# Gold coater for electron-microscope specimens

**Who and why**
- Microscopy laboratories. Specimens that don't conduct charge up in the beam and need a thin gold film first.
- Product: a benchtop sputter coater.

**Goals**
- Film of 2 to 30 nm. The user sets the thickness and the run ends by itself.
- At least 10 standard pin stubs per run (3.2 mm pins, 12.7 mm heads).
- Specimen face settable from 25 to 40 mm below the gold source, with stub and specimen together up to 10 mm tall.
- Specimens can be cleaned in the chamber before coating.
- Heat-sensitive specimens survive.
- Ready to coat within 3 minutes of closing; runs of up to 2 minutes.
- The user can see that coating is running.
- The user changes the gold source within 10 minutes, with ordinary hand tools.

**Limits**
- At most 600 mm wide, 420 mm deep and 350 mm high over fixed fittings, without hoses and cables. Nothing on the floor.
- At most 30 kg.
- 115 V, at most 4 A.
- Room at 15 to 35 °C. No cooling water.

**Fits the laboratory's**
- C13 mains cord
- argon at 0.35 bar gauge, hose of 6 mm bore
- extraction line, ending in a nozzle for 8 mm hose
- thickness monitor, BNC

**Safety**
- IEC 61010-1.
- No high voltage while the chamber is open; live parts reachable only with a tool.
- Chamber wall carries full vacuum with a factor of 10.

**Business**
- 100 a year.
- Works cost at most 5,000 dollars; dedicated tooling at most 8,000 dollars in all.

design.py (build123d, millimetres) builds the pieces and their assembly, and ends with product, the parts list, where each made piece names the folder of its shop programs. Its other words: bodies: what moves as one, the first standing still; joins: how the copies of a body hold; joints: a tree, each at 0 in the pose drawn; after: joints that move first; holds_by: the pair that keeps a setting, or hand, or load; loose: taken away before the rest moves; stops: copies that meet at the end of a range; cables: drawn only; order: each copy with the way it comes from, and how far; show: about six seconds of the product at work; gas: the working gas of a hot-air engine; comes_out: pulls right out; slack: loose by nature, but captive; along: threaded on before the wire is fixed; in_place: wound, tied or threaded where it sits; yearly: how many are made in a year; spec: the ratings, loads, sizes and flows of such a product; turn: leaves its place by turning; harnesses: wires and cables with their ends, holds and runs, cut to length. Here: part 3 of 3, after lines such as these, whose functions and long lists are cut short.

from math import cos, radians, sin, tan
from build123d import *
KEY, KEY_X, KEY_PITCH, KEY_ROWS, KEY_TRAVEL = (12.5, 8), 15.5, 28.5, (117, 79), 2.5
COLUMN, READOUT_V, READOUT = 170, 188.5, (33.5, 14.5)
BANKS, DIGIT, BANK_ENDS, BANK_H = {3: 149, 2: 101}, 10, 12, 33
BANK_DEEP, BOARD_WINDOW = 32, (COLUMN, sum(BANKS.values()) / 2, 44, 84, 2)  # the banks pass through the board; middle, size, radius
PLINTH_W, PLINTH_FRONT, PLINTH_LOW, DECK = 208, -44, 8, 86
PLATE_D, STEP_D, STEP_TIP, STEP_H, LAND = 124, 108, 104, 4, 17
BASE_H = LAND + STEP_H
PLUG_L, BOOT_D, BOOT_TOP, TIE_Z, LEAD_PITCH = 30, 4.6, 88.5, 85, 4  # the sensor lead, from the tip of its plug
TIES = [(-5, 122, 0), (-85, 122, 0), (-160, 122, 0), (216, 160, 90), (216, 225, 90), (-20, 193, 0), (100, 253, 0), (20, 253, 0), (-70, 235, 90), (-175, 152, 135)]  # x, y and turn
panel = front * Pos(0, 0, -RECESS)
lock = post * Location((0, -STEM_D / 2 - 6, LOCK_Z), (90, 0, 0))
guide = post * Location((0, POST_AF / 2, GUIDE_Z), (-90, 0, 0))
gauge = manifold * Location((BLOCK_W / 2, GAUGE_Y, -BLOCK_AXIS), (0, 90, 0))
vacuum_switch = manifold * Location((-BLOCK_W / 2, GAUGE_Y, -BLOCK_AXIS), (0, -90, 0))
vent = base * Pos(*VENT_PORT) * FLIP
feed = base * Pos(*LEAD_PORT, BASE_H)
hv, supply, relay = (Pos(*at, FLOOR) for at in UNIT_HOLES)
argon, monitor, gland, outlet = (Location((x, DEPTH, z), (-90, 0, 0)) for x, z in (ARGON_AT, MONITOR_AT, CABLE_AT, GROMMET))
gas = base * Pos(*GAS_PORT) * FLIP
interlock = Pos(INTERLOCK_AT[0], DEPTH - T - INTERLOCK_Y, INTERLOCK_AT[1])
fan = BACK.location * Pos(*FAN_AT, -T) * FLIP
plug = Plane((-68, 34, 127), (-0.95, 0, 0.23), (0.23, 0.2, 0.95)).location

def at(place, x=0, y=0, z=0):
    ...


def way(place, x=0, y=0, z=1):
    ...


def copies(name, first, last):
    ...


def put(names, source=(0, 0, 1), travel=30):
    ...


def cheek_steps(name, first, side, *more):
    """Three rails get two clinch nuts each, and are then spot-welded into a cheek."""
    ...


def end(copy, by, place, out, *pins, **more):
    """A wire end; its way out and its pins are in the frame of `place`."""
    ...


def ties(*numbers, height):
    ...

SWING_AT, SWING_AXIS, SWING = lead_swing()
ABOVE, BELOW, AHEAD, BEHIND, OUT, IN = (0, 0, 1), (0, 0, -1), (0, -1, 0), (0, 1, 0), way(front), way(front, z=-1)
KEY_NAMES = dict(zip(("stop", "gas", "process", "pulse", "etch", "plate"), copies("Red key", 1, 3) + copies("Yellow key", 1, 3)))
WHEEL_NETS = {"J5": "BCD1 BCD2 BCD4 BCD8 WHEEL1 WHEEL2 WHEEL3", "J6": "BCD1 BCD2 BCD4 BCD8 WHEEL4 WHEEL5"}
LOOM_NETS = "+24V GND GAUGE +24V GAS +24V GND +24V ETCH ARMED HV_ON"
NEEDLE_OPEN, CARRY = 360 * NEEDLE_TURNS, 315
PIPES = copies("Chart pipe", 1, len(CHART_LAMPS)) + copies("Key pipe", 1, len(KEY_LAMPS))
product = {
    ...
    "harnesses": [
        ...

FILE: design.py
        *[{"name": f"{name} wheels", "after": "Board screw-1",
           "ends": {"board": {"board": "Control board-1", "ref": ref},
                    "bank": end(f"{name} switch-1", f"JST XH {digits + 4}", panel, BELOW, (COLUMN, BANKS[digits], -BANK_DEEP), row=(1, 0, 0))},
           "runs": [["board", 90, "bank"]],
           "wires": [[net, f"board.{k}", f"bank.{k}", "AWG26 grey", 0.01] for k, net in enumerate(WHEEL_NETS[ref].split(), 1)]}
          for name, digits, ref in (("Thickness", 3, "J5"), ("Rate", 2, "J6"))],
        {"name": "24 V", "after": "Panel screw-1",
         "ends": {"board": {"board": "Control board-1", "ref": "J1"}, "supply": end("Supply-1", "ferrule", supply, ABOVE, (32, -19, 15), (32, -11, 15))},
         "runs": [{"via": ["board", 100, "supply"], "cover": "twisted"}],
         "wires": [["+24V", "supply.1", "board.1", "AWG22 red", 0.4], ["GND", "supply.2", "board.2", "AWG22 black", 0.4]]},
        {"name": "HV control", "after": "Panel screw-1",
         "ends": {"board": {"board": "Control board-1", "ref": "J3"}, "hv": end("HV module-1", "JST XH 4", hv, ABOVE, (39, 15, 50), row=(1, 0, 0))},
         "runs": [["board", 85, "hv"]],
         "wires": [[net, f"board.{k}", f"hv.{k}", f"AWG24 {colour}", 0.01]
                   for k, (net, colour) in enumerate((("HV_ON", "orange"), ("HV_SET", "yellow"), ("HV_AMPS", "blue"), ("GND", "black")), 1)]},
        # The vent's coil lies straight across the supply: it is shut while the pump runs, and opens as the mains button stops the pump
        {"name": "Chamber loom", "after": "Panel screw-1",
         "ends": {"board": {"board": "Control board-1", "ref": "J2"}, "gauge": end("Gauge-1", "lead", gauge, ABOVE, (0, 0, 62)),
                  "gas": end("Gas valve-1", "lead", gas, (1, 0, 0), (9, 0, 42)), "vent": end("Vent valve-1", "lead", vent, (-1, 0, 0), (-10, 0, 25)),
                  "vacuum": end("Vacuum switch-1", "lead", vacuum_switch, BEHIND, (0, 11, 28)),
                  "relay": end("HV relay-1", "spade 2.8", relay, ABOVE, (18, 4, 30), (18, 12, 30)),
                  "cover": end("Interlock-1", "spade 2.8", interlock, AHEAD, (-4, -10, 0), (4, -10, 0))},
         "holds": ties(1, 2, 3, 9, height=7.5),
         "runs": [{"via": ["board", 150, (10, 95, 78), (12, 118, 40), "t1", 85, "t2", 80, "t3"], "cover": "ties"},
                  ["t1", 90, (-42, 105, 55), "gauge"], ["t1", 125, (-55, 85, 35), "gas"], ["t3", 135, (-180, 100, 45), (-190, 45, 58), "vent"], ["t3", 70, "vacuum"],
                  ["t2", 150, (-105, 140, 24), (-72, 190, 34), "t9", 65, "cover"], ["t2", 160, (-112, 145, 35), (-118, 195, 75), "relay"]],
         "wires": [*[[net, f"board.{k}", pin, "AWG24 " + {"+24V": "red", "GND": "black"}.get(net, "blue"), 0.1] for k, (net, pin) in enumerate(zip(
             LOOM_NETS.split(), "gauge.1 gauge.2 gauge.3 gas.1 gas.2 vent.1 vent.2 relay.1 relay.2 vacuum.1 cover.2".split()), 1)],
             ["SEALED", "vacuum.2", "cover.1", "AWG24 blue", 0.1]]},
        {"name": "Monitor lead", "after": "Hose tail-1",
         "ends": {"feed": end("Feedthrough-1", "SMA", feed, BELOW, (0, 0, -BASE_H - 12), exit=(-0.7, 0.7, 0)),
                  "socket": end("Monitor socket-1", "SMA", monitor, BELOW, (0, 0, -12), after="@plinth")},
         "holds": ties(10, height=6),
         "runs": [["feed", 170, (-120, 55, 42), (-140, 105, 40), "t10", 135, (-212, 225, 42), "socket"]],
         "cables": [{"kind": "coax", "d": 2.5, "from": "feed", "to": "socket", "amps": 0.01}]},
        {"name": "Sensor lead", "after": "Lead plug-1",
         "ends": {"feed": end("Feedthrough-1", "lead", feed, ABOVE, (0, 0, 8)), "plug": end("Lead boot-1", "lead", plug, ABOVE, (0, 0, BOOT_TOP))},
         "holds": {"top": {"by": "Lead tie-1", "at": at(plug, LEAD_PITCH, 0, TIE_Z + 1.75), "along": way(plug)}},
         "runs": [{"via": ["feed", 107.5, "top"], "cover": "sleeve"}, ["top", 36, at(plug, 6, 0, 99), at(plug, -2, 0, 99), "plug"]],
         "wires": [["CRYSTAL", "feed.1", "plug.1", "AWG26 red PTFE 5000 V", 0.01], ["RETURN", "feed.2", "plug.2", "AWG26 black PTFE 5000 V", 0.01]]},
    ],
    "order": [
        {"put": ["Chassis-1"]}, put(copies("Clinch nut", 19, 22)), put(copies("Earth stud", 1, 5), BELOW),
        put(copies("Nut", 3, 11)[::2]), put(copies("Lock washer", 1, 5)), put(copies("Nut", 4, 12)[::2]),
        put(copies("Foot", 1, 4), BELOW), put(copies("Case screw", 13, 16), BELOW),
        put("Inlet-1", BEHIND, 40), put(["Mains switch-1", "Mains button-1"], OUT, 40),
        put("Interlock-1", AHEAD), put(copies("Unit screw", 7, 8), BEHIND),
        put(["Argon tail-1", "Monitor socket-1", "Gland-1", "Grommet-1"], BEHIND), put(["Wall nut-1", "Wall nut-2", "Gland nut-1"], AHEAD), put("Tube fitting-1", AHEAD),
        put(["HV module-1", "Supply-1", "HV relay-1", *copies("Tie mount", 1, len(TIES))], ABOVE, 100),
        put(copies("Unit screw", 1, 6), BELOW),
        {"group": "base", "steps": [
            {"put": ["Baseplate-1"]}, put("Feedthrough seal-1"), put("Feedthrough-1", ABOVE, 50), put("Feedthrough nut-1", BELOW),
            put("Stem seal-1"), put("Post-1"), put("Stem-1", BELOW, 100), put("Lock screw-1", way(lock), 10),
            put("Guide screw-1", way(guide), 15), put("Stage stop-1"), put("Stage dish-1"), put("Stage spacer-1"), put("Stage rod-1", BELOW, 130),
            put("Rod seal-1", BELOW), put("Rod sleeve-1", BELOW), put("Nut-1", BELOW), put("Nut-2", BELOW), put("Stub disc-1")]},
        {"group": "valve", "steps": [{"put": ["Valve body-1", "Needle-1"]}, put("Tube fitting-2", BELOW), put("Tube fitting-3", BEHIND)]},
        {"group": "shelf", "steps": [{"put": ["Pin shelf-1"]}, put(copies("Shelf pin", 1, 4))]},
        {"group": "deck", "steps": [{"put": ["Plinth-1"]}, put(copies("Clinch nut", 15, 18) + copies("Clinch nut", 23, 26), ABOVE, 5)]},
        {"group": "plinth", "steps": [
            {"put": ["Alcove-1"]}, put(copies("Clinch nut", 13, 14), IN, 5), put("@shelf", AHEAD), put("@deck", BELOW), put("Tie mount-11", (1, 0, 0)),
            put("Wall bracket-1", AHEAD), put(copies("Bracket screw", 1, 2), AHEAD), put(copies("Bracket nut", 1, 2), BEHIND),
            {"put": ["@valve"], "path": [(0, 0, -32), (0, 180, 0)]}, put("Valve nut-1"), put("Valve nut-2"), put("Knob-1"), put("Knob screw-1", BEHIND, 10),
            put("@base", ABOVE, 250), put(copies("Base screw", 1, 4), BELOW, 15),
            {"put": ["Vent valve-1"], "path": [(0, 0, -15), (0, 130, 0)]},
            put("Gas valve-1", BELOW, 90), put("Tube fitting-4", (1, 0, 0), 10), {"put": ["Bleed tube-1", "Feed tube-1"], "in_place": "threaded"},
            put("Manifold seal-1", BELOW), put("Manifold-1", BELOW, 90), put(copies("Manifold screw", 1, 2), BELOW, 50),
            put("Gauge-1", (1, 0, 0), 10), put("Vacuum switch-1", (-1, 0, 0), 10), put("Hose tail-1", BEHIND)]},
        put("@plinth", ABOVE, 120), put(copies("Case screw", 9, 12), BELOW), put("Hatch-1", BELOW), put(copies("Case screw", 17, 18), BELOW),
        put(copies("Front foot", 1, 2), BELOW), put(copies("Case screw", 19, 20), BELOW),
        {"group": "pump", "steps": [
            {"put": ["Pump-1"]}, put(copies("Pump mount", 1, 4), BELOW),
            put(["Centring ring-2", "Centring seal-2"]), put("Mist filter-1"),
            put("KF clamp-2", BEHIND), put("KF clamp-4", AHEAD), put("Clamp screw-2", BEHIND), put("Clamp screw-4", AHEAD),
            put(["Centring ring-1", "Centring seal-1"], (-1, 0, 0), 5), {"put": ["Pump adapter-1"], "path": [(-5, 0, 0), (0, 60, 20)]},
            put("KF clamp-1", BEHIND), put("KF clamp-3", AHEAD), put("Clamp screw-1", BEHIND), put("Clamp screw-3", AHEAD)]},
        put("@pump", ABOVE, 300), put(copies("Mount washer", 1, 4), BELOW), put(copies("Mount screw", 1, 4), BELOW),
        put("Hose clip-1", BEHIND), put("Hose clip-2", (-1, 0, 0)),  # the clips go on slack, and are tightened over the hose
        put("Exhaust clip-1", (1, 0, 0)), {"put": ["Pump hose-1", "Exhaust hose-1"], "in_place": "threaded"}, put("Oil drain-1", BEHIND, 70),
        *cheek_steps("Left cheek", 1, -1, put("Lap tab-1", (1, 0, 0))), *cheek_steps("Right cheek", 4, 1), put(copies("Case screw", 5, 8), BELOW),
        {"group": "board", "steps": [{"put": ["Control board-1"]}, put([*copies("Key switch", 1, 6), *KEY_NAMES.values()], OUT)]},
        {"group": "panel", "steps": [
            {"put": ["Panel-1"]}, put([*copies("Standoff", 1, 8), "Panel stud-1"], IN), put(["Window-1", *PIPES], IN),
            *[put(name, IN) for name in ("Nut-15", "Lock washer-7", "Nut-16")],
            put(["Thickness switch-1", "Rate switch-1", *copies("Digit", 1, 5)], OUT), put("@board", IN), put(copies("Board screw", 1, 8), IN)]},
        put("@panel", OUT, 60), put(copies("Panel washer", 1, 6), OUT), put(copies("Panel screw", 1, 6), OUT),
        {"group": "cover", "steps": [
            {"put": ["Cover-1"]}, put("Earth stud-6", way(fan, z=-1)), *[put(name, way(fan)) for name in ("Striker-1", "Oil window-1", "Nut-13", "Lock washer-6", "Nut-14")],
            put(["Fan frame-1", "Fan rotor-1"], way(fan)), put(copies("Fan screw", 1, 4), way(fan, z=-1), 40), put(copies("Fan nut", 1, 4), way(fan))]},
        put("@cover", ABOVE, 250), put(copies("Case screw", 1, 4), way(fan, z=-1)),
        put("Argon clip-1", BEHIND), {"put": ["Argon hose-1"], "in_place": "threaded"},
        put(["Lead plug-1", "Lead boot-1", "Lead tie-1"], ABOVE, 100),
        {"group": "head", "steps": [
            {"put": ["Top plate-1"]}, put("Insulator-1", BELOW), put("Cathode-1", BELOW), put(copies("Cathode screw", 1, 3), BELOW),
            put("Magnet-1", BELOW), put("Anode-1", BELOW), put("Anode screw-1", BELOW), put("Target-1", BELOW), put("Target ring-1", BELOW),
            put("Shield-1", BELOW), put(copies("Shield screw", 1, 3), BELOW),
            put("Head jack-1"), put("Head washer-1"), put("Earth screw-1"), put("Head knob-1")]},
        {"group": "chamber", "steps": [{"put": ["Glass-1"]}, put("Gasket-1", BELOW), put("Gasket-2"), put("@head", ABOVE, 40)]},
        put("@chamber", ABOVE, CARRY),
    ],
    "show": [
        {"move": {"lock": 180}, "seconds": 0.3}, {"move": {"stage": -18}, "seconds": 0.7}, {"move": {"lock": 0, "plug": SWING}, "seconds": 0.6},
        {"move": {"chamber.slide": CARRY}, "seconds": 0.7}, {"move": {"chamber.turn": 180}, "seconds": 0.9}, {"move": {"chamber.slide": DECK + LAND}, "seconds": 0.9},
        {"move": {"power": KEY_TRAVEL}, "seconds": 0.3}, {"move": {"gas": KEY_TRAVEL, "needle": 1800, "fan": 1440}, "seconds": 0.6},
        {"move": {"needle": 800, "fan": 2520}, "seconds": 0.5},
        {"move": {"plate": KEY_TRAVEL, "process": KEY_TRAVEL}, "seconds": 0.3}, {"light": True, "seconds": 1},
    ],
}
